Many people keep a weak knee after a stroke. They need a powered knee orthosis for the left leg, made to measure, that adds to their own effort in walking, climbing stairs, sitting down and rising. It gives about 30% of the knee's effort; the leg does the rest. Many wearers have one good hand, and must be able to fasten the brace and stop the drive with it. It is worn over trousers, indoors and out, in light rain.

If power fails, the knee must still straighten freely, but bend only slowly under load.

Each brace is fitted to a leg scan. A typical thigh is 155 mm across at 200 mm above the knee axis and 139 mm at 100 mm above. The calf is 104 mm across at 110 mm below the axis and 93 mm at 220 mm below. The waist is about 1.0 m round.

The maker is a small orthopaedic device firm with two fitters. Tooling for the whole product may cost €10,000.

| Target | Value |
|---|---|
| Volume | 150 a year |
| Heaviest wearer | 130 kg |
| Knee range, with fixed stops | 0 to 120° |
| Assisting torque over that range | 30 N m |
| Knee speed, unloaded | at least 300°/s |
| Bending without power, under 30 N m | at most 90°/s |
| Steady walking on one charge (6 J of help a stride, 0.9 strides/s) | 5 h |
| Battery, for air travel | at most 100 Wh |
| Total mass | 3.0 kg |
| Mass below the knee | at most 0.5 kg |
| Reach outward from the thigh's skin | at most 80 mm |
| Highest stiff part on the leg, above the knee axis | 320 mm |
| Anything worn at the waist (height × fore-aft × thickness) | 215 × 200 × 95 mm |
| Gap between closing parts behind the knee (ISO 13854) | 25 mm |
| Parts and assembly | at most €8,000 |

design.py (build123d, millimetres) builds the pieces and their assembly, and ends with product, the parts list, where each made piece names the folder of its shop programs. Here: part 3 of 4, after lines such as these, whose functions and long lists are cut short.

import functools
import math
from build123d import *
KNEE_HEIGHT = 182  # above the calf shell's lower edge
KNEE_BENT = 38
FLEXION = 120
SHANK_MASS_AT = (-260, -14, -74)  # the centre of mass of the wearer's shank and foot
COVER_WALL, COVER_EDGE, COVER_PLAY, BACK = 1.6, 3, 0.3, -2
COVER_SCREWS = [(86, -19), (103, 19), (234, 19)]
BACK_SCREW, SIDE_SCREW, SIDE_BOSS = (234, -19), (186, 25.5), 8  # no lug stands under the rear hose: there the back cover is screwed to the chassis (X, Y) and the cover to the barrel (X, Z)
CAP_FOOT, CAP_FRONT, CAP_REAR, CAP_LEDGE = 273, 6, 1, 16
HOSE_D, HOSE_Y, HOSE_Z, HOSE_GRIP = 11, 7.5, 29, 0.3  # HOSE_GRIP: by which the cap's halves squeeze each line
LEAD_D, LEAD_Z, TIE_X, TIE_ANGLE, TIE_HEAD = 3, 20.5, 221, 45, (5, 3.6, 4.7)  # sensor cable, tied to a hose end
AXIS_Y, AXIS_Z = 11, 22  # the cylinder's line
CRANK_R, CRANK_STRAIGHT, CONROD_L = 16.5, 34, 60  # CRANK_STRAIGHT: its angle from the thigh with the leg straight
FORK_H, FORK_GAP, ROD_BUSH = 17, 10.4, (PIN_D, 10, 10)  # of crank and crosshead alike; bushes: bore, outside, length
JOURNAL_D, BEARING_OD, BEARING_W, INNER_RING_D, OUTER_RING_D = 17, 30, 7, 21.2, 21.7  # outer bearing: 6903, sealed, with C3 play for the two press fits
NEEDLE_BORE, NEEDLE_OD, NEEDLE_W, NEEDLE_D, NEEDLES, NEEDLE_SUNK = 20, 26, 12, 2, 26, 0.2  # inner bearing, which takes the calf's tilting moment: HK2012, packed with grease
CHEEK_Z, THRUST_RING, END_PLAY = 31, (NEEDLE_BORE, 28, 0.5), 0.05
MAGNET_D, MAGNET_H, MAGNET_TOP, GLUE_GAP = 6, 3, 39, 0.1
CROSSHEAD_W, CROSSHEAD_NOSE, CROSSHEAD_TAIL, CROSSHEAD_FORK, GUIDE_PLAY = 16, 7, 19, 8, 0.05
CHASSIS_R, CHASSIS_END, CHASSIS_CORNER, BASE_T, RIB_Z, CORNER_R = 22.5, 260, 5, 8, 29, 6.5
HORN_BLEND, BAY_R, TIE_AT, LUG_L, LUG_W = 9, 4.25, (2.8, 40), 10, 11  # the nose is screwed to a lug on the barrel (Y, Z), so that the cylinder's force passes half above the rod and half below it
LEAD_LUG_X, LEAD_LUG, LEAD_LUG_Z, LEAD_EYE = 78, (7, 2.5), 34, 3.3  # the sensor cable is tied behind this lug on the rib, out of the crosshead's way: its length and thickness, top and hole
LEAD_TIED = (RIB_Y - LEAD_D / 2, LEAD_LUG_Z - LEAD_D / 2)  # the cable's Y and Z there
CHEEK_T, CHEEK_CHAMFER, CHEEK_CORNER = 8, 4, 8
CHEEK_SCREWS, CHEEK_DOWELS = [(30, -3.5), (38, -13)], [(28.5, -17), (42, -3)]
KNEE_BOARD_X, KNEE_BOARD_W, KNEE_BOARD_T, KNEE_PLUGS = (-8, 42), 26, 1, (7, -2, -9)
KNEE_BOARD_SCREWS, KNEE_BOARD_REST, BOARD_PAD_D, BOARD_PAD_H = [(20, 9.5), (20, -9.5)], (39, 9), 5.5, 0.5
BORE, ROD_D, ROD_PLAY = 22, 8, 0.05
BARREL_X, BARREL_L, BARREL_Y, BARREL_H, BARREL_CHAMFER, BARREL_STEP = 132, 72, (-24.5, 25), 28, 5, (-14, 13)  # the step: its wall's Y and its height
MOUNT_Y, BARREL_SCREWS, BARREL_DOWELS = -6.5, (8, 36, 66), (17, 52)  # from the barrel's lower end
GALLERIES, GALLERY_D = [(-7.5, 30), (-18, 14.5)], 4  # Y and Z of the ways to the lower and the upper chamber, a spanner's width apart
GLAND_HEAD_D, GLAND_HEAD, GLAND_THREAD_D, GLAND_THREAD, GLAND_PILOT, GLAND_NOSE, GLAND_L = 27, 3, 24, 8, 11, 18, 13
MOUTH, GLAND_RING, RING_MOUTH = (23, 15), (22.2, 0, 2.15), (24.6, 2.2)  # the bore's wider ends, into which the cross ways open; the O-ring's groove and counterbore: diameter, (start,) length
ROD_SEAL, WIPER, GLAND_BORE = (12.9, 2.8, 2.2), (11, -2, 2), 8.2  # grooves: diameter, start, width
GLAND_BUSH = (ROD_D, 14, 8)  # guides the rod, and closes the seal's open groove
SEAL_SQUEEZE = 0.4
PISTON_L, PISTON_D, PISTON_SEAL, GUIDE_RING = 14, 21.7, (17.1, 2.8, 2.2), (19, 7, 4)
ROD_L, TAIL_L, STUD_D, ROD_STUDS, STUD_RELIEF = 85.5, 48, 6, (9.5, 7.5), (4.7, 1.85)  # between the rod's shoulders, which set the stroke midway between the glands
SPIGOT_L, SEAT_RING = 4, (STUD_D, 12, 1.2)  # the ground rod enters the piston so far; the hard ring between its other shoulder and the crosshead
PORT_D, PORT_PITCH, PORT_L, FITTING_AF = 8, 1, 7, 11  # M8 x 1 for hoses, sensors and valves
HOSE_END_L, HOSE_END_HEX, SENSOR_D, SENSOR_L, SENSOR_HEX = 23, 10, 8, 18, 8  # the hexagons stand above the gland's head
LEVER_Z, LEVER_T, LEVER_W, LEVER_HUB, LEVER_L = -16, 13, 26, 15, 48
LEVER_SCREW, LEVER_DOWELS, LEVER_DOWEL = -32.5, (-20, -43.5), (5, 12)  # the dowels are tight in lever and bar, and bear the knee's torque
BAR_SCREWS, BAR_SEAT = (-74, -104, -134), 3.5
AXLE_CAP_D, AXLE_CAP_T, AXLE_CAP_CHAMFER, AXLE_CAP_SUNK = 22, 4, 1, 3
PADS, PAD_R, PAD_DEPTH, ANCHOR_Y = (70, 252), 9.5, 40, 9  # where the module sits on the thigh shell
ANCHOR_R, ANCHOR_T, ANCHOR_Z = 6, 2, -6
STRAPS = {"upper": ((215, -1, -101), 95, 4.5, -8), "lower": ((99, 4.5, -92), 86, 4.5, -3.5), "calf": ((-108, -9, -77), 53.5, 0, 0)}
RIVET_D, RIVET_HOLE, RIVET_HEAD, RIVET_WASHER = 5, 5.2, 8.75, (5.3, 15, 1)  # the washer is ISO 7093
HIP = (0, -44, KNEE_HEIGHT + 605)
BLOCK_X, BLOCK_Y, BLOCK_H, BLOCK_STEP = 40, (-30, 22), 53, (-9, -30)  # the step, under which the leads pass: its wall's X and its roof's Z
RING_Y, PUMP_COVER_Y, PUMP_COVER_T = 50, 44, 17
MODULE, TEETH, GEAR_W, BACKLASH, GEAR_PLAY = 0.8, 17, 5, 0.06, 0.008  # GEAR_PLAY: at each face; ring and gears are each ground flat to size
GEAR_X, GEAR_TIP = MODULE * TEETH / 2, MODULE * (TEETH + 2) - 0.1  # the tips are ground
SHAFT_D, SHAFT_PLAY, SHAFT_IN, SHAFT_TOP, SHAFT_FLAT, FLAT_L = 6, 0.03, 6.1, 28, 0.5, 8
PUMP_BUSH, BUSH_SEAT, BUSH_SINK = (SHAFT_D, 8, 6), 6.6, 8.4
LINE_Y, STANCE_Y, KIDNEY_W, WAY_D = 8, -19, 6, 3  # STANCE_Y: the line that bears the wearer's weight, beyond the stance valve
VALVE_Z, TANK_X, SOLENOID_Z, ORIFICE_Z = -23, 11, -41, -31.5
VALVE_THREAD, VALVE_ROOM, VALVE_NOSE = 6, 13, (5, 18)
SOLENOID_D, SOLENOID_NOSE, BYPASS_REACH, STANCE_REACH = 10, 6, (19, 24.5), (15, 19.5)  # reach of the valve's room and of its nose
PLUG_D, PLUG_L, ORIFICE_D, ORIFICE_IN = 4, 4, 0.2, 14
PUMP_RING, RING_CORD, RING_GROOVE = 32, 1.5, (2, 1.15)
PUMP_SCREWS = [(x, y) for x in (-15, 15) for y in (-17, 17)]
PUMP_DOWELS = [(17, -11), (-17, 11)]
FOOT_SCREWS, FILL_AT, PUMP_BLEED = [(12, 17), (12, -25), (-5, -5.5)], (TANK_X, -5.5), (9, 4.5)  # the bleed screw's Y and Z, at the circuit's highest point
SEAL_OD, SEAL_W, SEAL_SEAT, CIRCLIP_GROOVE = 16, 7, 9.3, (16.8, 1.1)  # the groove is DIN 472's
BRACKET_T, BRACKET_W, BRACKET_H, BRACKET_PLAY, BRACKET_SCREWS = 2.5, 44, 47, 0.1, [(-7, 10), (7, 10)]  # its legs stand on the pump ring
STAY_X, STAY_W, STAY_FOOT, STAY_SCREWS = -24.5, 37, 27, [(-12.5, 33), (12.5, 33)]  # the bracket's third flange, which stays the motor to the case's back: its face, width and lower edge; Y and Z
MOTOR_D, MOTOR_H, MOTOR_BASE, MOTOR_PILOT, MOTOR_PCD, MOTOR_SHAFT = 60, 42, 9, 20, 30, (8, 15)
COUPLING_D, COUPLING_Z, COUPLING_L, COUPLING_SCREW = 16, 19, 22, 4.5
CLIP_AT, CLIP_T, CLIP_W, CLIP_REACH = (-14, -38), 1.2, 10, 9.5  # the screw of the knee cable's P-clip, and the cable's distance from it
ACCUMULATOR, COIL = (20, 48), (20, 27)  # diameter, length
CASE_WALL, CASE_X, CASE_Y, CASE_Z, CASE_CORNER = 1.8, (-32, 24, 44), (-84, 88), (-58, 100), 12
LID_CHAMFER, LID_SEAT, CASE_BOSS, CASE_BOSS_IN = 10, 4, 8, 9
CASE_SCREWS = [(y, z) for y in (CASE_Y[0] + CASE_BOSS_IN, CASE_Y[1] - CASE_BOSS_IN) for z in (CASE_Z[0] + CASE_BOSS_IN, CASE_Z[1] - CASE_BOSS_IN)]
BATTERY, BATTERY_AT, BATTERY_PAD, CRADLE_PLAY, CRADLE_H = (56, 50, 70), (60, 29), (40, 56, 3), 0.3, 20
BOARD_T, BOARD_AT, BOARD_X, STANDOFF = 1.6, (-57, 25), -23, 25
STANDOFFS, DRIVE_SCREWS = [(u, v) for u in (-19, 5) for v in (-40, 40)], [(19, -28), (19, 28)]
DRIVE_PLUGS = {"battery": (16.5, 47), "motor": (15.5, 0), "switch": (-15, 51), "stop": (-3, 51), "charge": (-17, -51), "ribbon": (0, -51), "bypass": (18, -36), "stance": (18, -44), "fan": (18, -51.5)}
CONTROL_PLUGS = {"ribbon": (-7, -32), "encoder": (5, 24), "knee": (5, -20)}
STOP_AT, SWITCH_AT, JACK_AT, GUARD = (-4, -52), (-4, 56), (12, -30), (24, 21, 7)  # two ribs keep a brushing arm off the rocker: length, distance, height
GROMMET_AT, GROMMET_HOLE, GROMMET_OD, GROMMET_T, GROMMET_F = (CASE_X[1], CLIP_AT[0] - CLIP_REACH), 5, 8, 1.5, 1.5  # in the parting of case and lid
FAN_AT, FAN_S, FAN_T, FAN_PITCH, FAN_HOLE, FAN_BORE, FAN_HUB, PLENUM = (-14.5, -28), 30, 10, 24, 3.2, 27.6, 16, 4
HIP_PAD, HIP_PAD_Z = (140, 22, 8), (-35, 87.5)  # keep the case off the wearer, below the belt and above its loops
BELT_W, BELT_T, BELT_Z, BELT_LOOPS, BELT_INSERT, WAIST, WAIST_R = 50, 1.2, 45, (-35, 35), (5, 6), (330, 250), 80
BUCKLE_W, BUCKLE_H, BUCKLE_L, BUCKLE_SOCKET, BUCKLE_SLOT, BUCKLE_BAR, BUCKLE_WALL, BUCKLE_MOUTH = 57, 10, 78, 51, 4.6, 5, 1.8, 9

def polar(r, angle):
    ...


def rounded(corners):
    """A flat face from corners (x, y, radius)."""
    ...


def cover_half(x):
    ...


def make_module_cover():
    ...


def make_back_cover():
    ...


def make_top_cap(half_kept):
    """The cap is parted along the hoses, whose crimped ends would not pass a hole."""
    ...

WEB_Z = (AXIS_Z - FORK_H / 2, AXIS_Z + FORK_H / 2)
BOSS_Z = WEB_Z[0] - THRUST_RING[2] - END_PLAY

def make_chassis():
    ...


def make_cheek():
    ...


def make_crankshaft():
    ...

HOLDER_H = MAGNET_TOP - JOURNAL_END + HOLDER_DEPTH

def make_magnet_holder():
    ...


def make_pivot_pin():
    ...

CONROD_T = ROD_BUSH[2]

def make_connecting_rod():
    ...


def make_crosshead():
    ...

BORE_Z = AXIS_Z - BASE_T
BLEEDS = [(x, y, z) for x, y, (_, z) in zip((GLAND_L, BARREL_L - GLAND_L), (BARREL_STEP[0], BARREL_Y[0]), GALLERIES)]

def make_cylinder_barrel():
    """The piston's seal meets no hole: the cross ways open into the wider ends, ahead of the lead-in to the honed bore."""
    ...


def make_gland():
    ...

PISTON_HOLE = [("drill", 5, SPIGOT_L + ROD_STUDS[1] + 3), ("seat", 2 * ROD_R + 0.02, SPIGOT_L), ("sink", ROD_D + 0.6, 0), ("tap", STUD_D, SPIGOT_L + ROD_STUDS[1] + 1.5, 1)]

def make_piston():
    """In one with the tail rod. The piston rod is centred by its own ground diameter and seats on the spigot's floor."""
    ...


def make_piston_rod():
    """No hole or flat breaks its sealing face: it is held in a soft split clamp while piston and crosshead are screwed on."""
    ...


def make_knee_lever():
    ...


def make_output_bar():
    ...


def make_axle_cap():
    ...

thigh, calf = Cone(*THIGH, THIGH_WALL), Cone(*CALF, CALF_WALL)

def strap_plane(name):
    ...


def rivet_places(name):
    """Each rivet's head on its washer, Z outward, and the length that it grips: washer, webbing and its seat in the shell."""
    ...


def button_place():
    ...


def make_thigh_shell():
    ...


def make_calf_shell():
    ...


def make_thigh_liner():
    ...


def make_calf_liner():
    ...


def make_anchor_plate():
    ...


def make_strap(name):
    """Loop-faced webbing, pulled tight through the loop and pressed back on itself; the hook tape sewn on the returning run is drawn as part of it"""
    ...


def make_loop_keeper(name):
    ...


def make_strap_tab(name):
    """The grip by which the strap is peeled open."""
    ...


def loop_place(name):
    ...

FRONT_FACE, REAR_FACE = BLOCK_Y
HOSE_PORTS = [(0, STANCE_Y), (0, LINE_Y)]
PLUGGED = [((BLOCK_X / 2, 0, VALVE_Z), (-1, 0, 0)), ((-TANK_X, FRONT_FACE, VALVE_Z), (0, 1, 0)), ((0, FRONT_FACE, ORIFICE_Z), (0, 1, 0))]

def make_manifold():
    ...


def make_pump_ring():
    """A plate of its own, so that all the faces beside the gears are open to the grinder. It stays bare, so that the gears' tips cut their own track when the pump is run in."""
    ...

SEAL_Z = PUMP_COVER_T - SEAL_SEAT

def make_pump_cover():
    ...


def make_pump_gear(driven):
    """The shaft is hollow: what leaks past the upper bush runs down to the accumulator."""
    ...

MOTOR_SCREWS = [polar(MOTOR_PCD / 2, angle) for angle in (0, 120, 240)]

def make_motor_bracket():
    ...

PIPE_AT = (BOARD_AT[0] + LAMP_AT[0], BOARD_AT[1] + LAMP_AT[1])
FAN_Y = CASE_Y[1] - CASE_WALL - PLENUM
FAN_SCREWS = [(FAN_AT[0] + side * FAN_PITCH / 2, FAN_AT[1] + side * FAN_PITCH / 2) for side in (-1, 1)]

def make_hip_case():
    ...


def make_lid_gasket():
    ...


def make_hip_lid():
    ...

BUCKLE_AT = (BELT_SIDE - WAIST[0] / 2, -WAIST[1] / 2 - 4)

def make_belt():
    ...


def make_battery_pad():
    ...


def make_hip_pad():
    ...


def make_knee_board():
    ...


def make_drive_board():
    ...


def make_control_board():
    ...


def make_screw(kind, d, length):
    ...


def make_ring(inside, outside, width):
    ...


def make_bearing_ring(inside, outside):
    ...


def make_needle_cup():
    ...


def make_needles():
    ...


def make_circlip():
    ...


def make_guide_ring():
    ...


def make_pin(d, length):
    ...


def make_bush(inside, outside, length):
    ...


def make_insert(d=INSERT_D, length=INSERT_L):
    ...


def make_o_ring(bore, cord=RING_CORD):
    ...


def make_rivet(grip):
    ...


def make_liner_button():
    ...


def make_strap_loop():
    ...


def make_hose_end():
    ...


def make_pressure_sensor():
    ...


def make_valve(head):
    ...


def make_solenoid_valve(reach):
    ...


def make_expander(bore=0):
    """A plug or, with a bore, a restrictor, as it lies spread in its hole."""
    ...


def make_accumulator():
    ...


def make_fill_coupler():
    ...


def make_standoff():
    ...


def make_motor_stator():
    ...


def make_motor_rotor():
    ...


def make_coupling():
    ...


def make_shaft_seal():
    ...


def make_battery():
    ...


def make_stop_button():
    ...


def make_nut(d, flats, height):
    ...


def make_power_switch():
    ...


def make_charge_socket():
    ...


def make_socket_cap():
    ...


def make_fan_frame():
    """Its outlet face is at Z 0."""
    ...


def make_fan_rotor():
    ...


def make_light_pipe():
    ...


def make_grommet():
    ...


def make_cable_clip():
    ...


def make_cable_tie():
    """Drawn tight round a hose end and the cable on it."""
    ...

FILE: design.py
def make_lug_tie():
    """Drawn tight through the chassis' lug and round the cable behind it."""
    with BuildPart() as tie:
        for out, mode in ((1, Mode.ADD), (0, Mode.SUBTRACT)):
            r = LEAD_D / 2 + out
            extrude(rounded([(-r, -r, r), (r + LEAD_LUG[1], -r, out), (r + LEAD_LUG[1], r, out), (-r, r, r)]), amount=1.25, both=True, mode=mode)
        with Locations(Location((-LEAD_D / 2 - 0.1, -1, 0), (0, 0, 90))):
            Box(*TIE_HEAD, align=(Align.CENTER, Align.MIN, Align.CENTER))
    return tie.part


def make_buckle_socket():
    w, h, long = BUCKLE_W, BUCKLE_H, BUCKLE_SOCKET
    deep = long - 1.6 * BUCKLE_BAR - BUCKLE_SLOT
    with BuildPart() as socket:
        with BuildSketch():
            with Locations((-long / 2, 0)):
                RectangleRounded(long, w, 0.1 * w)
            with Locations(*[(-BUCKLE_MOUTH - 0.45 * (deep - BUCKLE_MOUTH), side * w * 0.62) for side in (-1, 1)]):  # bays for the fingers
                Ellipse(0.42 * (deep - BUCKLE_MOUTH), 0.27 * w, mode=Mode.SUBTRACT)
        extrude(amount=h)
        with BuildSketch(Plane.XZ):
            Polygon((0, 0), (0, h), (-deep * 0.7, h), (-long + 5, 0.72 * h), (-long, 0.72 * h), (-long, 0.28 * h), (-long + 5, 0.28 * h), (-deep * 0.7, 0), align=None)
        extrude(amount=w, both=True, mode=Mode.INTERSECT)
        with Locations((-deep / 2, 0, h / 2)):
            Box(deep, 0.84 * w, h - 2 * BUCKLE_WALL, mode=Mode.SUBTRACT)
        with Locations((-BUCKLE_MOUTH - 0.43 * (deep - BUCKLE_MOUTH), 0, h / 2)):
            Box(0.86 * (deep - BUCKLE_MOUTH), w + 1, h - 2 * BUCKLE_WALL, mode=Mode.SUBTRACT)
        with Locations((-long + BUCKLE_BAR + BUCKLE_SLOT / 2, 0)):
            Box(BUCKLE_SLOT, BELT_W + 1, 3 * h, mode=Mode.SUBTRACT)
    return socket.part


def make_buckle_plug():
    w, h, mouth = BUCKLE_W, BUCKLE_H, BUCKLE_MOUTH + 0.2
    tip, base = BUCKLE_SOCKET - 1.6 * BUCKLE_BAR - BUCKLE_SLOT - 1, BUCKLE_L - BUCKLE_SOCKET
    arm, thick = 0.42 * w - 0.2, 0.09 * w
    with BuildPart() as plug:
        with BuildSketch(Plane.XY.offset(BUCKLE_WALL + 0.2)):
            for side in (-1, 1):  # prongs, each with a shoulder behind the socket's mouth
                with BuildLine():
                    Polyline((1, side * (arm - thick)), (1, side * arm), (-mouth, side * arm), (-mouth, side * w / 2))
                    Spline((-mouth, side * w / 2), (-(mouth + tip) / 2, side * 0.47 * w), (-tip, side * 0.24 * w))
                    Polyline((-tip, side * 0.24 * w), (-tip, side * 0.17 * w), (-(mouth + tip) / 2, side * (arm - thick)), (1, side * (arm - thick)))
                make_face()
            with Locations((1 - tip * 0.42, 0)):
                Rectangle(tip * 0.84, 0.12 * w)
        extrude(amount=h - 2 * BUCKLE_WALL - 0.4)
        with BuildSketch(Plane.XZ):
            Polygon((0.1, 0), (0.1, h), (0.2 * base, h), (base - 5, 0.7 * h), (base, 0.7 * h), (base, 0.3 * h), (base - 5, 0.3 * h), (0.2 * base, 0), align=None)
        extrude(amount=w / 2, both=True)
        with Locations(*[(base - BUCKLE_BAR - BUCKLE_SLOT / 2 - k * (BUCKLE_BAR + BUCKLE_SLOT), 0) for k in (0, 1)]):
            Box(BUCKLE_SLOT, BELT_W + 1, 3 * h, mode=Mode.SUBTRACT)
    return plug.part


def wrist_x(bent):
    x, y = polar(CRANK_R, CRANK_STRAIGHT + bent)
    return x + math.sqrt(CONROD_L ** 2 - (AXIS_Y - y) ** 2)


if __name__ == "__main__":
    on_thigh = Plane((0, 0, KNEE_HEIGHT), x_dir=(0, 0, 1), z_dir=(0, -1, 0)).location
    on_shank = on_thigh * Rot(0, 0, KNEE_BENT)
    on_hip = Location(HIP, (0, 0, -90))
    crank_pin, wrist = polar(CRANK_R, CRANK_STRAIGHT + KNEE_BENT), wrist_x(KNEE_BENT)
    on_conrod = on_thigh * Pos(*crank_pin, AXIS_Z - CONROD_T / 2) * Rot(0, 0, math.degrees(math.asin((AXIS_Y - crank_pin[1]) / CONROD_L)))
    on_motor = on_hip * Pos(GEAR_X, 0, BRACKET_H)
    on_buckle = on_hip * Plane((BUCKLE_AT[0], BUCKLE_AT[1] + BUCKLE_H / 2, BELT_Z), x_dir=(-1, 0, 0), z_dir=(0, -1, 0)).location
    flip = Rot(180, 0, 0)

    def along(x, way=1, y=AXIS_Y, z=AXIS_Z):
        """A place in the module with Z up or down the thigh."""
        return on_thigh * Pos(x, y, z) * Rot(0, 90 * way, 0)

    def facing(at, way):
        """A place in the hip unit with Z out of a face."""
        return on_hip * Plane(at, z_dir=way).location

    def on_board(level):
        return on_hip * Plane.YZ.location * Pos(*BOARD_AT, BOARD_X + level * (BOARD_T + STANDOFF))

    rod_x = wrist + CROSSHEAD_TAIL + SEAT_RING[2]
    piston_x = rod_x + ROD_L - SPIGOT_L
    glands = [along(BARREL_X), along(BARREL_X + BARREL_L, -1)]
    bleeds = [on_thigh * Pos(BARREL_X + x, y, z) * Rot(90, 0, 0) for x, y, z in BLEEDS] + [facing((BLOCK_X / 2, *PUMP_BLEED), (1, 0, 0))]
    straps = {name: (on_shank if name == "calf" else on_thigh) * strap_plane(name).location for name in STRAPS}
    rivets = [((on_shank if name == "calf" else on_thigh) * place, grip) for name in STRAPS for place, grip in rivet_places(name)]
    calf_grip, strap_grip, keeper_grip = sorted({grip for _, grip in rivets})
    insert, hose_end, gland, pin, loop = make_insert(), make_hose_end(), make_gland(), make_pivot_pin(), make_strap_loop()
    on_needles, on_fan = on_thigh * Pos(0, 0, BOSS_Z - NEEDLE_SUNK - NEEDLE_W), facing((FAN_AT[0], FAN_Y - FAN_T, FAN_AT[1]), (0, 1, 0))
    on_jack = facing((JACK_AT[0], CASE_Y[0], JACK_AT[1]), (0, -1, 0))
    screw = functools.cache(make_screw)

    assembly = Compound(children=[
        on_thigh * make_thigh_shell(),  # Thigh shell-1
        on_thigh * make_thigh_liner(),  # Thigh liner-1
        on_thigh * button_place() * make_liner_button(),  # Liner button-1
        straps["upper"] * make_strap("upper"),  # Upper strap-1
        straps["lower"] * make_strap("lower"),  # Lower strap-1
        straps["upper"] * make_strap_tab("upper"),  # Upper strap tab-1
        straps["lower"] * make_strap_tab("lower"),  # Lower strap tab-1
        straps["upper"] * make_loop_keeper("upper"),  # Upper loop keeper-1
        straps["lower"] * make_loop_keeper("lower"),  # Lower loop keeper-1
        *[(on_shank if name == "calf" else on_thigh) * loop_place(name) * loop for name in STRAPS],  # Strap loop
        *[place * make_rivet(grip) for place, grip in rivets if grip == strap_grip],  # Strap rivet
        *[place * make_rivet(grip) for place, grip in rivets if grip == keeper_grip],  # Keeper rivet
        rivets[-1][0] * make_rivet(calf_grip),  # Calf rivet-1
        *[place * flip * make_ring(*RIVET_WASHER) for place, _ in rivets],  # Rivet washer
        *[on_thigh * Pos(x, 0, ANCHOR_Z - ANCHOR_T) * make_anchor_plate() for x in PADS],  # Anchor plate
        *[on_thigh * Pos(x, y, ANCHOR_Z - ANCHOR_T) * flip * screw("ISO7380", 5, 16) for x in PADS for y in (-ANCHOR_Y, ANCHOR_Y)],  # Shell screw

        on_thigh * make_module_cover(),  # Module cover-1
        on_thigh * make_back_cover(),  # Back cover-1
        on_thigh * make_top_cap(Keep.TOP),  # Top cap-1
        on_thigh * make_top_cap(Keep.BOTTOM),  # Cap saddle-1
        *[on_thigh * Pos(x, y, BASE_T) * flip * insert for x, y in COVER_SCREWS],  # Cover insert
        *[on_thigh * Pos(x, y, BACK) * flip * screw("ISO10642", 3, 14) for x, y in COVER_SCREWS],  # Long cover screw
        on_thigh * Pos(*BACK_SCREW, BACK) * flip * screw("ISO10642", 3, 8),  # Short cover screw-1
        on_thigh * Pos(SIDE_SCREW[0], -cover_half(SIDE_SCREW[0]), SIDE_SCREW[1]) * Rot(90, 0, 0) * screw("ISO10642", 3, 20),  # Side screw-1
        on_thigh * make_chassis(),  # Chassis-1
        on_thigh * Pos(0, 0, CHEEK_Z) * make_cheek(),  # Cheek-1
        *[on_thigh * Pos(x, y, CHEEK_Z - 8) * make_pin(4, 12) for x, y in CHEEK_DOWELS],  # Cheek dowel
        *[on_thigh * Pos(x, y, CHEEK_Z + CHEEK_T) * screw("ISO10642", 5, 16) for x, y in CHEEK_SCREWS],  # Cheek screw
        on_needles * make_needle_cup(),  # Needle cup-1
        on_needles * make_needles(),  # Needle cage-1
        on_thigh * Pos(0, 0, BOSS_Z) * make_ring(THRUST_RING[0] + 0.1, *THRUST_RING[1:]),  # Thrust ring-1
        on_thigh * Pos(0, 0, CHEEK_Z) * make_bearing_ring(OUTER_RING_D, BEARING_OD),  # Bearing outer ring-1
        on_thigh * Pos(0, 0, CHEEK_Z) * make_bearing_ring(JOURNAL_D, INNER_RING_D),  # Bearing inner ring-1
        on_shank * Rot(0, 0, CRANK_STRAIGHT) * make_crankshaft(),  # Crankshaft-1
        on_thigh * Pos(0, 0, MAGNET_TOP - HOLDER_H) * make_magnet_holder(),  # Magnet holder-1
        on_thigh * Pos(0, 0, MAGNET_TOP - MAGNET_H) * make_pin(MAGNET_D, MAGNET_H),  # Angle magnet-1
        on_thigh * Pos(*crank_pin, WEB_Z[0]) * pin,  # Crank pin-1
        on_thigh * Pos(wrist, AXIS_Y, WEB_Z[0]) * pin,  # Wrist pin-1
        on_conrod * make_connecting_rod(),  # Connecting rod-1
        *[on_conrod * Pos(x, 0, 0) * make_bush(*ROD_BUSH) for x in (0, CONROD_L)],  # Rod bush
        on_thigh * Pos(wrist, AXIS_Y, AXIS_Z) * make_crosshead(),  # Crosshead-1
        along(wrist + CROSSHEAD_TAIL) * make_ring(SEAT_RING[0] + 0.1, *SEAT_RING[1:]),  # Seat ring-1
        along(rod_x) * make_piston_rod(),  # Piston rod-1
        along(piston_x) * make_piston(),  # Piston-1
        along(piston_x + PISTON_SEAL[1] + 0.2) * make_ring(PISTON_SEAL[0] - 2 * SEAL_SQUEEZE, BORE, 1.8),  # Piston seal-1
        along(piston_x + GUIDE_RING[1] + 0.1) * make_guide_ring(),  # Guide ring-1
        on_thigh * Pos(BARREL_X, 0, BASE_T) * make_cylinder_barrel(),  # Cylinder barrel-1
        *[place * gland for place in glands],  # Gland
        *[place * Pos(0, 0, GLAND_RING[1] + GLAND_RING[2] / 2) * make_o_ring(BORE) for place in glands],  # Gland O-ring
        *[place * Pos(0, 0, GLAND_L - GLAND_BUSH[2]) * make_bush(*GLAND_BUSH) for place in glands],  # Gland bush
        *[place * Pos(0, 0, ROD_SEAL[1] + 0.2) * make_ring(ROD_D - ROD_PLAY, ROD_SEAL[0] + 2 * SEAL_SQUEEZE, 1.8) for place in glands],  # Rod seal
        *[place * Pos(0, 0, WIPER[1] + 0.2) * make_ring(ROD_D - ROD_PLAY, WIPER[0] + SEAL_SQUEEZE, 1.6) for place in glands],  # Wiper
        *[on_thigh * Pos(BARREL_X + x, MOUNT_Y, BASE_T - 6) * make_pin(4, 12) for x in BARREL_DOWELS],  # Barrel dowel
        *[on_thigh * Pos(BARREL_X + x, MOUNT_Y, 0) * flip * screw("ISO10642", 5, 16) for x in BARREL_SCREWS],  # Barrel screw
        along(BARREL_X + LUG_L, 1, *TIE_AT) * screw("ISO4762", 4, 20),  # Horn screw-1
        *[place * make_ring(4.1, 7.5, 1) for place in bleeds],  # Bleed ring
        *[place * Pos(0, 0, 1) * screw("ISO7380", 4, 6) for place in bleeds],  # Bleed screw
        *[along(BARREL_X, -1, y, z) * make_pressure_sensor() for y, z in GALLERIES],  # Pressure sensor
        *[along(BARREL_X + BARREL_L, 1, y, z) * hose_end for y, z in GALLERIES],  # Hose end
        on_thigh * Plane.YZ.location * Pos(*GALLERIES[0], TIE_X) * Rot(0, 0, TIE_ANGLE) * make_cable_tie(),  # Cable tie-1
        on_thigh * Plane.YZ.location * Pos(*LEAD_TIED, LEAD_LUG_X) * make_lug_tie(),  # Lug tie-1
        on_thigh * Pos(0, 0, CHEEK_Z + CHEEK_T + BOARD_PAD_H) * make_knee_board(),  # Knee board-1
        *[on_thigh * Pos(x, y, CHEEK_Z + CHEEK_T + BOARD_PAD_H + KNEE_BOARD_T) * screw("ISO7380", 2.5, 5) for x, y in KNEE_BOARD_SCREWS],  # Knee board screw
        on_shank * Pos(0, 0, LEVER_Z) * make_knee_lever(),  # Knee lever-1
        on_shank * Pos(0, 0, LEVER_Z + AXLE_CAP_SUNK) * flip * make_axle_cap(),  # Axle cap-1
        on_shank * Pos(0, 0, LEVER_Z + AXLE_CAP_SUNK - AXLE_CAP_T) * flip * screw("ISO10642", 6, 16),  # Axle screw-1
        on_shank * Pos(0, 0, LEVER_Z) * make_output_bar(),  # Output bar-1
        on_shank * Pos(LEVER_SCREW, 0, LEVER_Z + LEVER_T) * screw("ISO10642", 6, 12),  # Lever screw-1
        *[on_shank * Pos(x, 0, LEVER_Z + LEVER_T - LEVER_DOWEL[1]) * make_pin(*LEVER_DOWEL) for x in LEVER_DOWELS],  # Lever dowel
        on_shank * make_calf_shell(),  # Calf shell-1
        *[on_shank * Pos(x, 0, LEVER_Z - BAR_SEAT) * flip * screw("ISO10642", 4, 10) for x in BAR_SCREWS],  # Bar screw
        on_shank * make_calf_liner(),  # Calf liner-1
        straps["calf"] * make_strap("calf"),  # Calf strap-1
        straps["calf"] * make_strap_tab("calf"),  # Calf strap tab-1
        on_hip * make_hip_case(),  # Hip case-1
        on_hip * make_hip_lid(),  # Hip lid-1
        on_hip * Plane.YZ.offset(CASE_X[1]).location * make_lid_gasket(),  # Lid gasket-1
        *[on_hip * Plane.YZ.location * Pos(sum(CASE_Y) / 2, z, CASE_X[0] - HIP_PAD[2]) * make_hip_pad() for z in HIP_PAD_Z],  # Hip pad
        on_fan * make_fan_frame(),  # Fan frame-1
        on_fan * make_fan_rotor(),  # Fan rotor-1
        *[facing((x, CASE_Y[1], z), (0, 1, 0)) * screw("TAPPING", 4.2, 13) for x, z in FAN_SCREWS],  # Fan screw
        *[facing((CASE_X[1], y, z), (1, 0, 0)) * insert for y, z in CASE_SCREWS],  # Case insert
        *[facing((CASE_X[1] + LID_SEAT, y, z), (1, 0, 0)) * screw("ISO4762", 3, 8) for y, z in CASE_SCREWS],  # Lid screw
        facing((CASE_X[2], *PIPE_AT), (1, 0, 0)) * make_light_pipe(),  # Light pipe-1
        on_hip * make_manifold(),  # Manifold-1
        *[facing((x, y, CASE_Z[0]), (0, 0, -1)) * screw("ISO10642", 4, 10) for x, y in FOOT_SCREWS],  # Manifold screw
        *[facing((*at, -BLOCK_H), (0, 0, -1)) * hose_end for at in HOSE_PORTS],  # Hose end
        *[facing((BLOCK_X / 2, y, VALVE_Z), (1, 0, 0)) * make_valve(4) for y in (-LINE_Y, LINE_Y)],  # Check valve
        *[facing((-BLOCK_X / 2, y, VALVE_Z), (-1, 0, 0)) * make_valve(8) for _, y in HOSE_PORTS],  # Relief valve
        *[facing(*mouth) * make_expander() for mouth in PLUGGED],  # Expander plug
        facing(*PLUGGED[2]) * Pos(0, 0, ORIFICE_IN) * make_expander(ORIFICE_D),  # Orifice-1
        facing((0, REAR_FACE, SOLENOID_Z), (0, 1, 0)) * make_solenoid_valve(BYPASS_REACH),  # Bypass valve-1
        facing((0, FRONT_FACE, SOLENOID_Z), (0, -1, 0)) * make_solenoid_valve(STANCE_REACH),  # Stance valve-1
        facing((TANK_X, REAR_FACE, VALVE_Z), (0, 1, 0)) * make_accumulator(),  # Accumulator-1
        facing((*FILL_AT, -BLOCK_H), (0, 0, -1)) * make_fill_coupler(),  # Fill coupler-1
        *[on_hip * Pos(x, 0, z) * make_bush(*PUMP_BUSH) for z in (-GEAR_W - BUSH_SEAT, BUSH_SEAT - PUMP_BUSH[2]) for x in (GEAR_X, -GEAR_X)],  # Pump bush
        on_hip * make_pump_ring(),  # Pump ring-1
        on_hip * Pos(GEAR_X, 0, 0) * make_pump_gear(True),  # Pump drive gear-1
        on_hip * Pos(-GEAR_X, 0, 0) * make_pump_gear(False),  # Pump idler gear-1
        *[on_hip * Pos(0, 0, z) * make_o_ring(PUMP_RING + 0.5) for z in (-GEAR_W - RING_GROOVE[1] / 2, RING_GROOVE[1] / 2)],  # Pump O-ring
        *[on_hip * Pos(x, y, -GEAR_W - 5) * make_pin(3, 14) for x, y in PUMP_DOWELS],  # Pump dowel
        on_hip * make_pump_cover(),  # Pump cover-1
        on_hip * Pos(GEAR_X, 0, SEAL_Z) * make_shaft_seal(),  # Shaft seal-1
        on_hip * Pos(GEAR_X, 0, SEAL_Z + SEAL_W + 0.05) * make_circlip(),  # Seal circlip-1
        *[on_hip * Pos(x, y, PUMP_COVER_T) * screw("ISO4762", 4, 30) for x, y in PUMP_SCREWS],  # Pump screw
        on_hip * Pos(GEAR_X, 0, COUPLING_Z) * make_coupling(),  # Coupling-1
        *[facing((GEAR_X + d / 2 - SHAFT_FLAT + 4, 0, COUPLING_Z + z), (1, 0, 0)) * screw("ISO4026", 3, 4) for d, z in ((SHAFT_D, COUPLING_SCREW), (MOTOR_SHAFT[0], COUPLING_L - COUPLING_SCREW))],  # Coupling screw
        on_hip * make_motor_bracket(),  # Motor bracket-1
        *[facing((x, side * (PUMP_COVER_Y / 2 + BRACKET_PLAY + BRACKET_T), z), (0, side, 0)) * screw("ISO7380", 4, 10) for side in (1, -1) for x, z in BRACKET_SCREWS],  # Bracket screw
        *[facing((STAY_X, *at), (1, 0, 0)) * make_insert(*BELT_INSERT) for at in STAY_SCREWS],  # Stay insert
        *[facing((STAY_X + BRACKET_T, *at), (1, 0, 0)) * screw("ISO7380", 4, 8) for at in STAY_SCREWS],  # Stay screw
        on_motor * make_motor_stator(),  # Motor stator-1
        on_motor * make_motor_rotor(),  # Motor rotor-1
        *[on_motor * Pos(x, y, -BRACKET_T) * flip * screw("ISO7380", 4, 8) for x, y in MOTOR_SCREWS],  # Motor screw
        on_hip * Pos(CASE_X[0] + CASE_WALL + BATTERY[0] / 2, *BATTERY_AT) * make_battery(),  # Battery-1
        on_hip * Plane.YZ.location * Pos(*BATTERY_AT, CASE_X[0] + CASE_WALL + BATTERY[0]) * make_battery_pad(),  # Battery pad-1
        on_board(0) * make_drive_board(),  # Drive board-1
        on_board(1) * make_control_board(),  # Control board-1
        *[on_board(0) * Pos(*at) * insert for at in STANDOFFS + DRIVE_SCREWS],  # Board insert
        *[on_board(0) * Pos(*at, BOARD_T) * make_standoff() for at in STANDOFFS],  # Standoff
        *[on_board(level) * Pos(*at, BOARD_T) * screw("ISO7380", 3, 6) for level, holes in ((1, STANDOFFS), (0, DRIVE_SCREWS)) for at in holes],  # Board screw
        on_hip * Pos(*STOP_AT, CASE_Z[1]) * make_stop_button(),  # Stop button-1
        on_hip * Pos(*STOP_AT, CASE_Z[1] - CASE_WALL - 3) * make_nut(16, 19, 3),  # Stop button nut-1
        on_hip * Pos(*SWITCH_AT, CASE_Z[1]) * make_power_switch(),  # Power switch-1
        on_jack * make_charge_socket(),  # Charge socket-1
        on_jack * Pos(0, 0, -CASE_WALL) * flip * make_nut(8, 13, 4),  # Socket nut-1
        on_jack * Pos(0, 0, 2) * make_socket_cap(),  # Socket cap-1
        on_hip * Pos(*GROMMET_AT, CASE_Z[0] + CASE_WALL) * make_grommet(),  # Grommet-1
        on_hip * Plane.YZ.location * Pos(GROMMET_AT[1], CLIP_AT[1], BLOCK_X / 2) * make_cable_clip(),  # Cable clip-1
        facing((BLOCK_X / 2 + 2 * CLIP_T, *CLIP_AT), (1, 0, 0)) * screw("ISO7380", 4, 8),  # Clip screw-1
        on_hip * Pos(0, 0, BELT_Z) * make_belt(),  # Belt-1
        facing((CASE_X[0], 0, BELT_Z), (-1, 0, 0)) * make_insert(*BELT_INSERT),  # Belt insert-1
        facing((CASE_X[0] - BELT_T, 0, BELT_Z), (-1, 0, 0)) * screw("ISO7380", 4, 8),  # Belt screw-1
        on_buckle * make_buckle_socket(),  # Buckle socket-1
        on_buckle * make_buckle_plug(),  # Buckle plug-1
    ])

    def thigh_at(*point):
        return tuple(round(v, 3) for v in (on_thigh * Pos(*point)).position)

    def shank_at(*point):
        return tuple(round(v, 3) for v in (on_shank * Pos(*point)).position)

    def hip_at(*point):
        return tuple(round(v, 3) for v in (on_hip * Pos(*point)).position)

    def way(place, *direction):
        return tuple(round(v, 4) for v in (place * Pos(*(direction or (0, 0, 1)))).position - place.position)

    def copies(name, *numbers):
        return [f"{name}-{k}" for k in (numbers if len(numbers) > 1 else range(1, numbers[0] + 1))]

    def made(name, material, finish, **more):
        return {name: {"folder": name.lower().replace(" ", "_"), "material": material, "finish": finish, **more}}

    def bought(name, what, material=None, finish=None, grams=None, **more):
        return {name: {"bought": what, **{key: value for key, value in dict(material=material, finish=finish, grams=grams).items() if value}, **more}}

    def thread(male, d, pitch, start, end):
        return {"male": male, "d": d, "pitch": pitch, "from": start, "to": end}

    def stud(d, length, pitch=PORT_PITCH):
        return [thread(True, d, pitch, (0, 0, 0), (0, 0, -length))]

    def put(what, source=None, travel=40, **more):
        return {"put": [what] if isinstance(what, str) else what, **({"from": source, "travel": travel} if source else {}), **more}

    def group(name, *steps):
        return {"group": name, "steps": list(steps)}

    def cable(d, finish, ends, in_module=(), in_hip=()):
        """A smooth run through points in the module and in the hip unit, with its headings at both ends."""
        points = [thigh_at(*point) for point in in_module] + [hip_at(*point) for point in in_hip]
        run = Spline(*points, tangents=ends, tangent_scalars=(1, 1))
        return {"d": d, "finish": finish, "through": [["thigh", point, tuple(round(v, 3) for v in run.tangent_at(point))] for point in points]}

    def beside(points, *step):
        return [tuple(Vector(point) + Vector(step)) for point in points]

    def plug(name, level, height, aside=0, up=0):
        """Where a lead ends on the drive board (level 0) or the control board."""
        u, v = (CONTROL_PLUGS if level else DRIVE_PLUGS)[name]
        return BOARD_X + BOARD_T + level * (BOARD_T + STANDOFF) + height, BOARD_AT[0] + u + aside, BOARD_AT[1] + v + up

    def hose(gallery, side, port, inside, rise):
        """Above the thigh it swings back in a bow, 60 longer than the straight way, which the hip's movements take up."""
        cap = [(x, side * HOSE_Y, HOSE_Z) for x in (CAP_FOOT + 1, CAP_FOOT + 12)]
        return cable(HOSE_D, "#1d2133 rubber", (ABOVE, ABOVE), [(barrel_top + HOSE_END_L, *gallery), *inside, *cap, *rise], [(*port, -BLOCK_H - HOSE_END_L)])

    OUTER, INNER, ABOVE, BELOW, FRONT, REAR = (0, -1, 0), (0, 1, 0), (0, 0, 1), (0, 0, -1), (-1, 0, 0), (1, 0, 0)
    ALLOY, NYLON, WEBBING = "aluminium 7075-T6", "PA12", "fabric"
    BUSH, NEEDLE, FAN = "mild steel strip with sintered bronze and PTFE lining", "needle roller bearing HK2012, drawn cup, 20 x 26 x 12", "axial fan 30 x 30 x 10, 12 V, 7 m3/h"
    DOWEL = ("hardened dowel pin 4 m6 x 12, steel, ISO 8734", "bearing steel 100Cr6", "steel", 1.18)
    MOTOR = "flat brushless motor 60 mm, 28.8 V 350 W, 0.68 N m at 15 A, 6000 rpm, with Hall sensors, encoder and thermistor"
    BUCKLE, STOP = "side-release buckle 50 mm, acetal, black", "emergency stop switch 16 mm, one-piece body, IP65, 2 NC, 5 A"
    pump_cc = 2 * math.pi * GEAR_W * (GEAR_TIP ** 2 / 4 - GEAR_X ** 2 - (math.pi * MODULE * math.cos(math.radians(20))) ** 2 / 12) / 1000  # a turn
    pump_turn = -round(360 * math.pi * (BORE ** 2 - ROD_D ** 2) / 4 / (1000 * pump_cc))  # degrees for each millimetre of stroke; seen from above, the pump turns clockwise to straighten the leg
    down_shank, shank_front = way(on_shank, -1, 0, 0), way(on_shank, 0, 1, 0)
    up_thigh, up_calf = way(on_thigh * thigh.plane.location), way(on_shank * calf.plane.location)
    rivet_ways = [way(place) for place, _ in rivets]
    tied, clipped = [a + b for a, b in zip(GALLERIES[0], polar((HOSE_D + LEAD_D) / 2, TIE_ANGLE))], BLOCK_X / 2 + CLIP_T + LEAD_D / 2
    barrel_top, board_top = BARREL_X + BARREL_L, CHEEK_Z + CHEEK_T + BOARD_PAD_H + KNEE_BOARD_T

    product = {
        "name": "Powered knee orthosis, left leg",
        "yearly": 150,
        "pieces": {
            **made("Thigh shell", NYLON, "#4a4a47 paint"),
            **made("Calf shell", NYLON, "#8d8c92 paint"),
            **made("Thigh liner", "foam", "#16171d fabric"),
            **made("Calf liner", "foam", "#16171d fabric"),
            **{name: entry for piece in ("Upper strap", "Lower strap", "Calf strap", "Upper strap tab", "Lower strap tab", "Calf strap tab", "Upper loop keeper", "Lower loop keeper", "Belt")
               for name, entry in made(piece, WEBBING, "#15151f fabric").items()},
            **made("Anchor plate", "stainless steel 304", "stainless steel"),
            **made("Module cover", NYLON, "#2b334c paint"),
            **made("Back cover", NYLON, "#2b334c paint"),
            **made("Top cap", NYLON, "#e8d414 paint"),
            **made("Cap saddle", NYLON, "#e8d414 paint"),
            **made("Chassis", ALLOY, "aluminium"),
            **made("Cheek", ALLOY, "aluminium"),
            **made("Crankshaft", "alloy steel 42CrMo4", "steel"),
            **made("Magnet holder", ALLOY, "aluminium"),
            **{name: made("Pivot pin", "case-hardening steel 16MnCr5", "steel")["Pivot pin"] for name in ("Crank pin", "Wrist pin")},
            **made("Connecting rod", "maraging steel 1.2709", "blackened steel"),
            **made("Crosshead", "phosphor bronze", "bronze", threads=[thread(False, STUD_D, 1, (CROSSHEAD_TAIL, 0, 0), (CROSSHEAD_FORK, 0, 0))]),
            **made("Piston rod", "alloy steel 42CrMo4", "chrome", threads=[thread(True, STUD_D, 1, (0, 0, z), (0, 0, z + long)) for z, long in zip((-ROD_STUDS[0], ROD_L), ROD_STUDS)]),
            **made("Piston", "alloy steel 42CrMo4", "chrome", threads=[thread(False, STUD_D, 1, (0, 0, SPIGOT_L), (0, 0, PISTON_HOLE[-1][2]))]),
            **made("Cylinder barrel", ALLOY, "aluminium", threads=[thread(False, GLAND_THREAD_D, 1, (x, AXIS_Y, BORE_Z), (x + GLAND_THREAD, AXIS_Y, BORE_Z)) for x in (0, BARREL_L - GLAND_THREAD)]),
            **made("Gland", ALLOY, "aluminium", threads=[thread(True, GLAND_THREAD_D, 1, (0, 0, GLAND_RING[2]), (0, 0, GLAND_THREAD))]),
            **made("Knee lever", ALLOY, "polished aluminium"),
            **made("Output bar", ALLOY, "aluminium"),
            **made("Axle cap", ALLOY, "aluminium"),
            **made("Manifold", ALLOY, "aluminium"),
            **made("Pump ring", ALLOY, "aluminium"),
            **made("Pump cover", ALLOY, "aluminium"),
            **made("Pump drive gear", "case-hardening steel 16MnCr5", "steel"),
            **made("Pump idler gear", "case-hardening steel 16MnCr5", "steel"),
            **made("Motor bracket", "aluminium 5052-H32", "aluminium"),
            **made("Hip case", NYLON, "#2b334c paint"),
            **made("Hip lid", NYLON, "#2b334c paint"),
            **made("Battery pad", "foam", "dark grey foam"),
            **made("Lid gasket", "foam", "dark grey foam"),
            **made("Hip pad", "foam", "#16171d fabric"),
            **made("Knee board", "FR4", "green plastic"),
            **made("Drive board", "FR4", "green plastic"),
            **made("Control board", "FR4", "green plastic"),
            **bought("Liner button", "push-in button rivet 5 x 7, head 12, nylon", "PA6", "black plastic", 0.4),
            **bought("Strap loop", "welded rectangular loop 38 x 9, 4 mm stainless wire, working load 1 kN, breaking load 4 kN", "stainless steel 316", "blackened steel", 10.2),
            **bought("Strap rivet", f"RIVET {RIVET_D}x{strap_grip}", finish="blackened steel"),
            **bought("Keeper rivet", f"RIVET {RIVET_D}x{keeper_grip}", finish="blackened steel"),
            **bought("Calf rivet", f"RIVET {RIVET_D}x{calf_grip}", finish="blackened steel"),
            **bought("Rivet washer", "large or penny washer ISO7093 M5, 15 x 1, zinc steel", "mild steel", "blackened steel", 1.21),
            **bought("Belt insert", "INSERT M4x6"),
            **bought("Belt screw", "ISO7380 M4x8"),
            **bought("Shell screw", "ISO7380 M5x16"),
            **bought("Cover insert", "INSERT M3x4"),
            **bought("Long cover screw", "ISO10642 M3x14"),
            **bought("Short cover screw", "ISO10642 M3x8"),
            **bought("Side screw", "ISO10642 M3x20", finish="blackened steel"),
            **bought("Cheek dowel", *DOWEL),
            **bought("Cheek screw", "ISO10642 M5x16"),
            **bought("Bearing outer ring", "BEARING 6903"),
            **bought("Bearing inner ring", "BEARING 6903"),
            **bought("Needle cup", NEEDLE, "case-hardened sheet steel", "bright steel", 7.7),
            **bought("Needle cage", NEEDLE, "bearing steel 100Cr6 needles in a steel cage", "bright steel", 6.3),
            **bought("Thrust ring", "shim ring 20 x 28 x 0.5, steel, DIN 988", "spring steel", "steel", 1.2),
            **bought("Angle magnet", "encoder magnet 6 x 3, NdFeB N35H, diametrally magnetised", "NdFeB", "nickel", 0.64),
            **bought("Rod bush", "wrapped composite bush 8 x 10 x 10", BUSH, "tin-plated steel", 2.12),
            **bought("Pump bush", "wrapped composite bush 6 x 8 x 6", BUSH, "tin-plated steel", 0.99),
            **bought("Piston seal", "piston seal 22 x 17.1 x 2.2, NBR ring with a PTFE face, 400 bar", "rubber NBR", "black rubber", 0.55),
            **bought("Guide ring", "split guide ring 22 x 19 x 4, filled PTFE", "PTFE", "brown plastic", 1, flexible=True),
            **bought("Seat ring", "hardened support washer 6 x 12 x 1.2, DIN 988", "spring steel", "steel", 0.8),
            **bought("Gland O-ring", "ORING 22x1.5"),
            **bought("Gland bush", "sintered bronze bush 8 x 14 x 8, ISO 2795", "sintered bronze", "bronze", 5.6),
            **bought("Rod seal", "rod seal 8 x 12.9 x 2.2, NBR ring with a PTFE face, 400 bar", "rubber NBR", "black rubber", 0.3),
            **bought("Wiper", "rod wiper 8 x 11 x 2, NBR", "rubber NBR", "black rubber", 0.1),
            **bought("Barrel dowel", *DOWEL),
            **bought("Barrel screw", "ISO10642 M5x16"),
            **bought("Horn screw", "ISO4762 M4x20"),
            **bought("Bleed ring", "bonded seal M4, 4.1 x 7.5 x 1, steel and NBR", "mild steel", "zinc steel", 0.2),
            **bought("Bleed screw", "ISO7380 M4x6"),
            **bought("Pressure sensor", "miniature pressure sensor 160 bar, M8 x 1 with face seal, 3.3 V ratiometric", "stainless steel 316", "stainless steel", 9, threads=stud(PORT_D, PORT_L)),
            **bought("Hose end", "swivel hose end DN4, M8 x 1 with face seal, 250 bar, aluminium", "aluminium", "black paint", 6, threads=stud(PORT_D, PORT_L)),
            **bought("Knee board screw", "ISO7380 M2.5x5"),
            **bought("Axle screw", "ISO10642 M6x16"),
            **bought("Lever screw", "ISO10642 M6x12", finish="stainless steel"),
            **bought("Lever dowel", "hardened dowel pin 5 m6 x 12, steel, ISO 8734", "bearing steel 100Cr6", "steel", 1.85),
            **bought("Bar screw", "ISO10642 M4x10"),
            **bought("Case insert", "INSERT M3x4"),
            **bought("Board insert", "INSERT M3x4"),
            **bought("Lid screw", "ISO4762 M3x8"),
            **bought("Light pipe", "press-fit panel light pipe 3 x 37, clear polycarbonate", "PC", "clear", 0.3),
            **bought("Manifold screw", "ISO10642 M4x10"),
            **bought("Check valve", "cartridge check valve M8 x 1, opens at 0.2 bar, 2 l/min", "steel", "zinc steel", 6, threads=stud(PORT_D, VALVE_THREAD)),
            **bought("Relief valve", "cartridge relief valve M8 x 1, set to 120 bar, 2 l/min, with a 0.04 mm screen over its inlet", "steel", "zinc steel", 9, threads=stud(PORT_D, VALVE_THREAD)),
            **bought("Expander plug", "sealing expander plug 4 x 4, aluminium", "aluminium", "aluminium", 0.2),
            **bought("Orifice", "expander restrictor 4 x 4 with a 0.2 mm orifice and a screen, stainless steel", "stainless steel 304", "stainless steel", 0.4),
            **bought("Bypass valve", "proportional cartridge valve M10 x 1, normally open, 24 V, 4 W to pull in and 1 W to hold, 160 bar, 2 l/min at 2 bar", "steel", "black paint", 58, threads=stud(SOLENOID_D, PORT_L)),
            **bought("Stance valve", "poppet cartridge valve M10 x 1, normally closed with free reverse flow, with a 0.04 mm screen over each port, 24 V, 4 W to pull in and 1 W to hold, 160 bar, 2 l/min at 2 bar", "steel", "black paint", 55, threads=stud(SOLENOID_D, PORT_L)),
            **bought("Accumulator", "spring piston accumulator 5 ml, 3 bar, M8 x 1", "aluminium", "aluminium", 26, threads=stud(PORT_D, VALVE_THREAD)),
            **bought("Fill coupler", "self-sealing fill coupler M8 x 1, capped", "steel", "zinc steel", 13, threads=stud(PORT_D, PORT_L)),
            **bought("Pump O-ring", "ORING 32.5x1.5"),
            **bought("Pump dowel", "ISO2338 3x14"),
            **bought("Shaft seal", "pressure shaft seal 6 x 16 x 7, FKM, 10 bar", "rubber FKM", "brown rubber", 2.7),
            **bought("Seal circlip", "bore circlip DIN 472 16 x 1, groove 16.8 x 1.1", "spring steel", "blackened spring steel", 0.609, flexible=True),
            **bought("Pump screw", "ISO4762 M4x30"),
            **bought("Coupling", "Oldham coupling 16 x 22, bores 6 and 8, 1.6 N m", "aluminium", "aluminium", 8,
                     threads=[thread(False, 3, 0.5, (COUPLING_D / 2, 0, z), (d / 2, 0, z)) for d, z in ((SHAFT_D, COUPLING_SCREW), (MOTOR_SHAFT[0], COUPLING_L - COUPLING_SCREW))]),
            **bought("Coupling screw", "ISO4026 M3x4"),
            **bought("Bracket screw", "ISO7380 M4x10"),
            **bought("Stay insert", "INSERT M4x6"),
            **bought("Stay screw", "ISO7380 M4x8"),
            **bought("Motor stator", MOTOR, "steel", "aluminium", 230, threads=[thread(False, 4, 0.7, (x, y, 0), (x, y, 7)) for x, y in MOTOR_SCREWS]),
            **bought("Motor rotor", MOTOR, "steel", "blackened steel", 180),
            **bought("Motor screw", "ISO7380 M4x8"),
            **bought("Battery", "lithium-ion battery 8S1P 28.8 V 3.45 Ah, 20 A in pulses, with protection board, thermistor and 20 A fuse", "lithium-ion cells", "blue plastic", 393),
            **bought("Standoff", "male-female hexagon standoff M3 x 25 + 6, 5.5 across flats, aluminium", "aluminium", "aluminium", 1.8,
                     threads=[*stud(3, 6, 0.5), thread(False, 3, 0.5, (0, 0, STANDOFF), (0, 0, STANDOFF - 7))]),
            **bought("Board screw", "ISO7380 M3x6"),
            **bought("Stop button", STOP, "PA6", "red plastic", 12, threads=stud(16, 9)),
            **bought("Stop button nut", STOP, "PA6", "grey plastic", 1, threads=[thread(False, 16, 1, (0, 0, 0), (0, 0, 3))]),
            **bought("Power switch", "sealed snap-in rocker switch 21 x 15, IP65, 48 V 3 A", "PA6", "black plastic", 5),
            **bought("Fan frame", FAN, "pbt, glass-filled", "black plastic", 5.2),
            **bought("Fan rotor", FAN, "pbt, glass-filled, on a steel ring magnet", "dark grey plastic", 3.6),
            **bought("Fan screw", "TAPPING 4.2x13"),
            **bought("Socket cap", "rubber dust cap for a 5.5 x 2.1 socket", "rubber", "black rubber", 0.4),
            **bought("Charge socket", "JACK 5.5x2.1"),
            **bought("Socket nut", "ISO4035 M8x1"),
            **bought("Grommet", "rubber grommet for a 5 mm hole, 5 x 3, 1.5 mm panel", "rubber", "black rubber", 0.19),
            **bought("Cable clip", "nylon P-clip 3 mm, 10 wide, M4, black", "PA6", "black plastic", 0.5),
            **bought("Clip screw", "ISO7380 M4x8"),
            **bought("Cable tie", "nylon cable tie 2.5 wide, 80 N, closed round a hose end and a cable", "PA6", "white plastic", 0.3),
            **bought("Lug tie", "nylon cable tie 2.5 wide, 80 N, closed through a lug and round a cable", "PA6", "white plastic", 0.15),
            **bought("Buckle socket", BUCKLE, "pom", "black plastic", 12.2),
            **bought("Buckle plug", BUCKLE, "pom", "black plastic", 10.8),
        },

        "bodies": {
            "thigh": ["Chassis-1"],
            "shank": ["Crankshaft-1", "Bearing inner ring-1", "Magnet holder-1", "Angle magnet-1", "Crank pin-1", "Knee lever-1", "Axle cap-1", "Axle screw-1", "Output bar-1", "Lever screw-1", *copies("Lever dowel", 2),
                      "Calf shell-1", *copies("Bar screw", 3), "Calf liner-1", "Calf strap-1", "Calf strap tab-1", "Strap loop-3", "Calf rivet-1", "Rivet washer-9"],
            "connecting rod": ["Connecting rod-1", *copies("Rod bush", 2)],
            "piston": ["Piston-1", "Piston rod-1", "Piston seal-1", "Guide ring-1", "Seat ring-1", "Crosshead-1", "Wrist pin-1"],
            "pump shaft": ["Pump drive gear-1", "Coupling-1", *copies("Coupling screw", 2), "Motor rotor-1"],
            "idler": ["Pump idler gear-1"],
            "fan": ["Fan rotor-1"],
        },
        "joins": [
            ["Thigh liner-1", "Thigh shell-1", "glue"], ["Calf liner-1", "Calf shell-1", "glue"],  # on glued hook-and-loop discs, so that they peel out to bare the screws
            ["Liner button-1", "Thigh shell-1", "snap"],
            *[[f"{name} strap tab-1", f"{name} strap-1", "sew"] for name in ("Upper", "Lower", "Calf")],
            ["Strap loop-1", "Upper loop keeper-1", "linked"], ["Strap loop-2", "Lower loop keeper-1", "linked"], ["Strap loop-3", "Calf strap-1", "linked"],
            *[[copy, "Module cover-1", "press"] for copy in copies("Cover insert", 3)],  # all inserts are knurled and melted in
            *[[copy, "Chassis-1", "press"] for copy in (*copies("Cheek dowel", 2), "Needle cup-1")],
            *[[copy, "Cylinder barrel-1", "press"] for copy in copies("Barrel dowel", 2)],
            *[[f"Gland bush-{k}", f"Gland-{k}", "press"] for k in (1, 2)],
            *[[copy, holder, "press"] for copy in copies("Lever dowel", 2) for holder in ("Knee lever-1", "Output bar-1")],
            ["Bearing outer ring-1", "Cheek-1", "press"],
            *[[copy, "Crankshaft-1", "press"] for copy in ("Bearing inner ring-1", "Crank pin-1")],
            ["Magnet holder-1", "Crankshaft-1", "glue"], ["Angle magnet-1", "Magnet holder-1", "glue"], ["Cable tie-1", "Hose end-1", "tie"], ["Lug tie-1", "Chassis-1", "tie"], ["Wrist pin-1", "Crosshead-1", "press"],
            *[[copy, "Connecting rod-1", "press"] for copy in copies("Rod bush", 2)],
            *[[copy, "Hip case-1", "press"] for copy in (*copies("Case insert", 4), *copies("Board insert", 6), *copies("Stay insert", 2), "Belt insert-1")],
            *[[copy, "Manifold-1", "press"] for copy in (*copies("Pump bush", 2), *copies("Pump dowel", 2), *copies("Expander plug", 3), "Orifice-1")],
            *[[copy, "Pump cover-1", "press"] for copy in (*copies("Pump bush", 3, 4), "Shaft seal-1")],
            *[[copy, "Hip case-1", "glue"] for copy in (*copies("Hip pad", 2), "Lid gasket-1")],
            ["Battery pad-1", "Battery-1", "glue"], ["Power switch-1", "Hip case-1", "snap"], ["Light pipe-1", "Hip lid-1", "press"], ["Socket cap-1", "Charge socket-1", "press"],
            ["Buckle socket-1", "Belt-1", "sew"], ["Buckle plug-1", "Belt-1", "linked"],
        ],
        "joints": [
            # The seals' grip holds the empty brace. Worn, the pump or the shut stance valve bears the brace's share of the knee's load, about 30%, and the leg the rest
            {"name": "knee", "type": "hinge", "on": "thigh", "moves": "shank", "at": thigh_at(0, 0, AXIS_Z), "axis": OUTER, "range": [-KNEE_BENT, FLEXION - KNEE_BENT], "holds_by": ["Cylinder barrel-1", "Piston seal-1"], "lifted": True},
            {"name": "crank pin", "type": "hinge", "on": "shank", "moves": "connecting rod", "at": thigh_at(*crank_pin, AXIS_Z), "axis": OUTER},
            {"name": "piston", "type": "slide", "on": "thigh", "moves": "piston", "at": thigh_at(piston_x, AXIS_Y, AXIS_Z), "axis": ABOVE, "range": [round(wrist_x(bent) - wrist, 2) for bent in (FLEXION, 0)]},
            {"name": "pump", "type": "hinge", "on": "thigh", "moves": "pump shaft", "at": hip_at(GEAR_X, 0, 0), "axis": ABOVE},
            {"name": "idler", "type": "hinge", "on": "thigh", "moves": "idler", "at": hip_at(-GEAR_X, 0, 0), "axis": ABOVE},
            {"name": "fan", "type": "hinge", "on": "thigh", "moves": "fan", "at": hip_at(FAN_AT[0], FAN_Y - FAN_T / 2, FAN_AT[1]), "axis": REAR},
        ],
        "loops": [{"between": ["connecting rod", "piston"], "at": thigh_at(wrist, AXIS_Y, AXIS_Z), "axis": OUTER}],
        "couples": [{"follows": "idler", "drive": "pump", "ratio": -1, "between": ["Pump idler gear-1", "Pump drive gear-1"]}],
        "stops": [{"joint": "knee", "at": at, "between": ["Crankshaft-1", "Chassis-1"]} for at in (-KNEE_BENT, FLEXION - KNEE_BENT)],
        # The knee is the only axis. The motor turns the pump, whose oil (VG 46) drives the piston in a closed circuit, and the piston cranks the knee, 106 to 1 at the longest lever:
        # 0.68 N m gives 106 bar and 3500 N, which is 31 N m with the leg straight, 44 at 15 degrees, 58 at 55, 38 at 105, 30 at 117 and 28.6 at 120; where that falls short the controller lets the motor draw up to 17 A, which gives 32 at 120; it reads both pressures, and gives 30 N m at most
        # The relief valves open at 120 bar, 3960 N: the brace holds 35 N m straight, 50 at 15 degrees, 65 at 55 and 32 at 120
        # 6000 rpm gives 98 mm and at least 340 degrees a second without load; the controller slows the knee before its metal stops
        # Without power the bypass valve opens and the stance valve shuts: the leg straightens freely, and under 30 N m it bends through the orifice, at 67 degrees a second when straight, 39 at 15 degrees, 26 at 55 and 75 at 120
        "drives": [
            {"joint": "piston", "by": ["Cylinder barrel-1", "Piston-1"], "rated": 3500, "peak": 3960, "speed": 98, "brake": False},
        ],
        "tools": [{"on": "Calf shell-1", "at": shank_at(*SHANK_MASS_AT), "payload_kg": 8}],  # the shank, foot and shoe of a wearer of 130 kg
        # 28.8 V, 15 A and 17 A at peak: battery (20 A fuse, protection board) > battery leads > drive board's bridge > shunts in two phases, which shut it off at 25 A > motor leads > motor
        # 36 V, 5.3 A in pulses: above that voltage a comparator turns the braking current that a full battery refuses into the drive board's resistor, behind a thermal fuse and a slow 2 A fuse
        # 28.8 V, 0.1 A and 0.5 A at peak: drive board's 1 A fuse > switch leads > power switch > drive board's two converters (72 V) and both valves
        # 12 V, 0.1 A: converter > fan driver > fan leads > fan; and > stop leads > stop button's first contact > gate drivers; without it the bridge is off
        # 28.8 V, pulsed to 24 V for 50 ms and then to 12 V: stop button's second contact > two valve drivers > valve leads > bypass valve and stance valve
        # 5 V, 0.15 A: converter > ribbon > control board with its buzzer, which warns before the battery runs out > encoder lead > the motor's Hall sensors, encoder and thermistor
        # 3.3 V, 0.1 A: control board's regulator > controller with radio; knee cable > knee board (angle and inertial sensors) > two leads > pressure sensors
        # 33.6 V, 1.5 A: charge socket > charging lead > drive board's diode, which leaves the socket dead, and 2 A fuse > battery leads > the battery's protection board; a charger holds the chopper off
        # Run time on 99 Wh: valves 2 W, logic and gates 1 W and the fan 0.5 W; 6 J of help a stride (30% of the knee's work at 100 kg), 0.9 strides a second and 40% efficiency add 13.5 W: 5.8 h of steady walking
        "cables": [
            hose(GALLERIES[0], 1, HOSE_PORTS[0], [(241, -5, 29.5), (259.5, 3.5, 29)], [(338, -3, 29), (408, -27, 33), (427, -46, 47), (453, -49, 62), (478, -28, 69), (500, 10, 52)]),
            hose(GALLERIES[1], -1, HOSE_PORTS[1], [(241.5, -16.5, 17), (260, -10.5, 26)], [(334, -19, 29), (405, -45, 33), (423, -69, 29), (453, -79, 28), (478, -66, 32), (500, -21, 42)]),
            cable(LEAD_D, "black rubber", (ABOVE, INNER),  # knee cable, with the same slack
                  [(KNEE_BOARD_X[1], KNEE_PLUGS[0], board_top + 1.8), (51, 6, 39), (61, -0.5, 33.5), *[(LEAD_LUG_X + x, *LEAD_TIED) for x in (-2, 2)], (96, -1.5, 32), (110, 8, 32.5), (120, 10.5, 35.5), (132, 10.5, 38), (165, 10, 38.5), (198, 0, 39),
                   (210, -1.5, 36.5), (TIE_X - 2, *tied), (TIE_X + 2, *tied), (238, 5, 35), (249, 15, 29), (257, 12, 21.5), (265, 3, 20), (CAP_FOOT, 0, LEAD_Z), (CAP_FOOT + 13, 0, LEAD_Z),
                   (336, -10, LEAD_Z), (410, -35, 23), (440, -56, 34), (466, -56, 40), (490, -30, 48), (500, 0, 64), (518, 22, 68)],
                  [(*GROMMET_AT, CASE_Z[0] - 3), (*GROMMET_AT, CASE_Z[0] + 4), *[(clipped, GROMMET_AT[1], CLIP_AT[1] + side * CLIP_W / 2) for side in (-1, 1)],
                   (25, -25, -22), (28, -31, -10), (27, -41, 0), (19, -50, 4.5), plug("knee", 1, 4.2)]),
            *[cable(2, "black rubber", (BELOW, BELOW), [(BARREL_X - SENSOR_L, *gallery), *run, (57, y - 2, 33), (49.5, y, 38.5), (KNEE_BOARD_X[1], y, board_top + 1.5)])
              for gallery, y, run in zip(GALLERIES, KNEE_PLUGS[1:], ([(76, -8, 26.5)], [(92, -13, 19), (71, -12, 26)]))],  # sensor leads
            *[cable(2.5, colour, (ABOVE, INNER), in_hip=[(-21 + k, 47, 64), *beside([(-21, 47, 80), (-21, 40.5, 91.5), (-21, 28, 95.5), (-21, -10, 95), (-10, -28, 95), (6, -37, 89), (5.5, -40, 76.5)], k, k, 0),
                                                         plug("battery", 0, 12, 1.25 * k)]) for k, colour in ((-2, "black rubber"), (2, "red rubber"))],  # battery leads
            *[cable(2.4, "black rubber", (OUTER, REAR), in_hip=[plug("motor", 0, 13, 0, 1.4 * k), *beside([(5.5, -43.5, 27), (12, -46.5, 38), (9.5, -41, 48)], -k, 0, k), (GEAR_X - k, 0.2 - MOTOR_D / 2, 52)])
              for k in (-3, 0, 3)],  # motor leads
            cable(3, "grey rubber", (FRONT, INNER), in_hip=[(27, -22, 51), (29.5, -32, 51), (28, -44, 50), (20, -51, 49), plug("encoder", 1, 4.2)]),  # encoder lead
            cable(1, "grey plastic", (OUTER, INNER), in_hip=[plug("ribbon", 0, 4.2), (0, -58, -26), (12, -61, -22), (17, -64, -13), plug("ribbon", 1, 4.2)]),  # ribbon
            cable(2.5, "black rubber", (INNER, INNER), in_hip=[(-COIL[0] / 2, REAR_FACE + COIL[1], SOLENOID_Z), (-21, 41.5, -43), (-16, 10, -45), (-15.5, -24.5, -44.5), (-11.5, -35, -34.5),
                                                               (-2.5, -37.5, -25.5), (-5, -38.5, -14), plug("bypass", 0, 4.2)]),  # bypass valve's lead
            cable(2.5, "black rubber", (ABOVE, INNER), in_hip=[(0, FRONT_FACE - COIL[1], SOLENOID_Z + COIL[0] / 2), (0, -53, -22.5), (-4.5, -42.5, -19), plug("stance", 0, 6)]),  # stance valve's lead
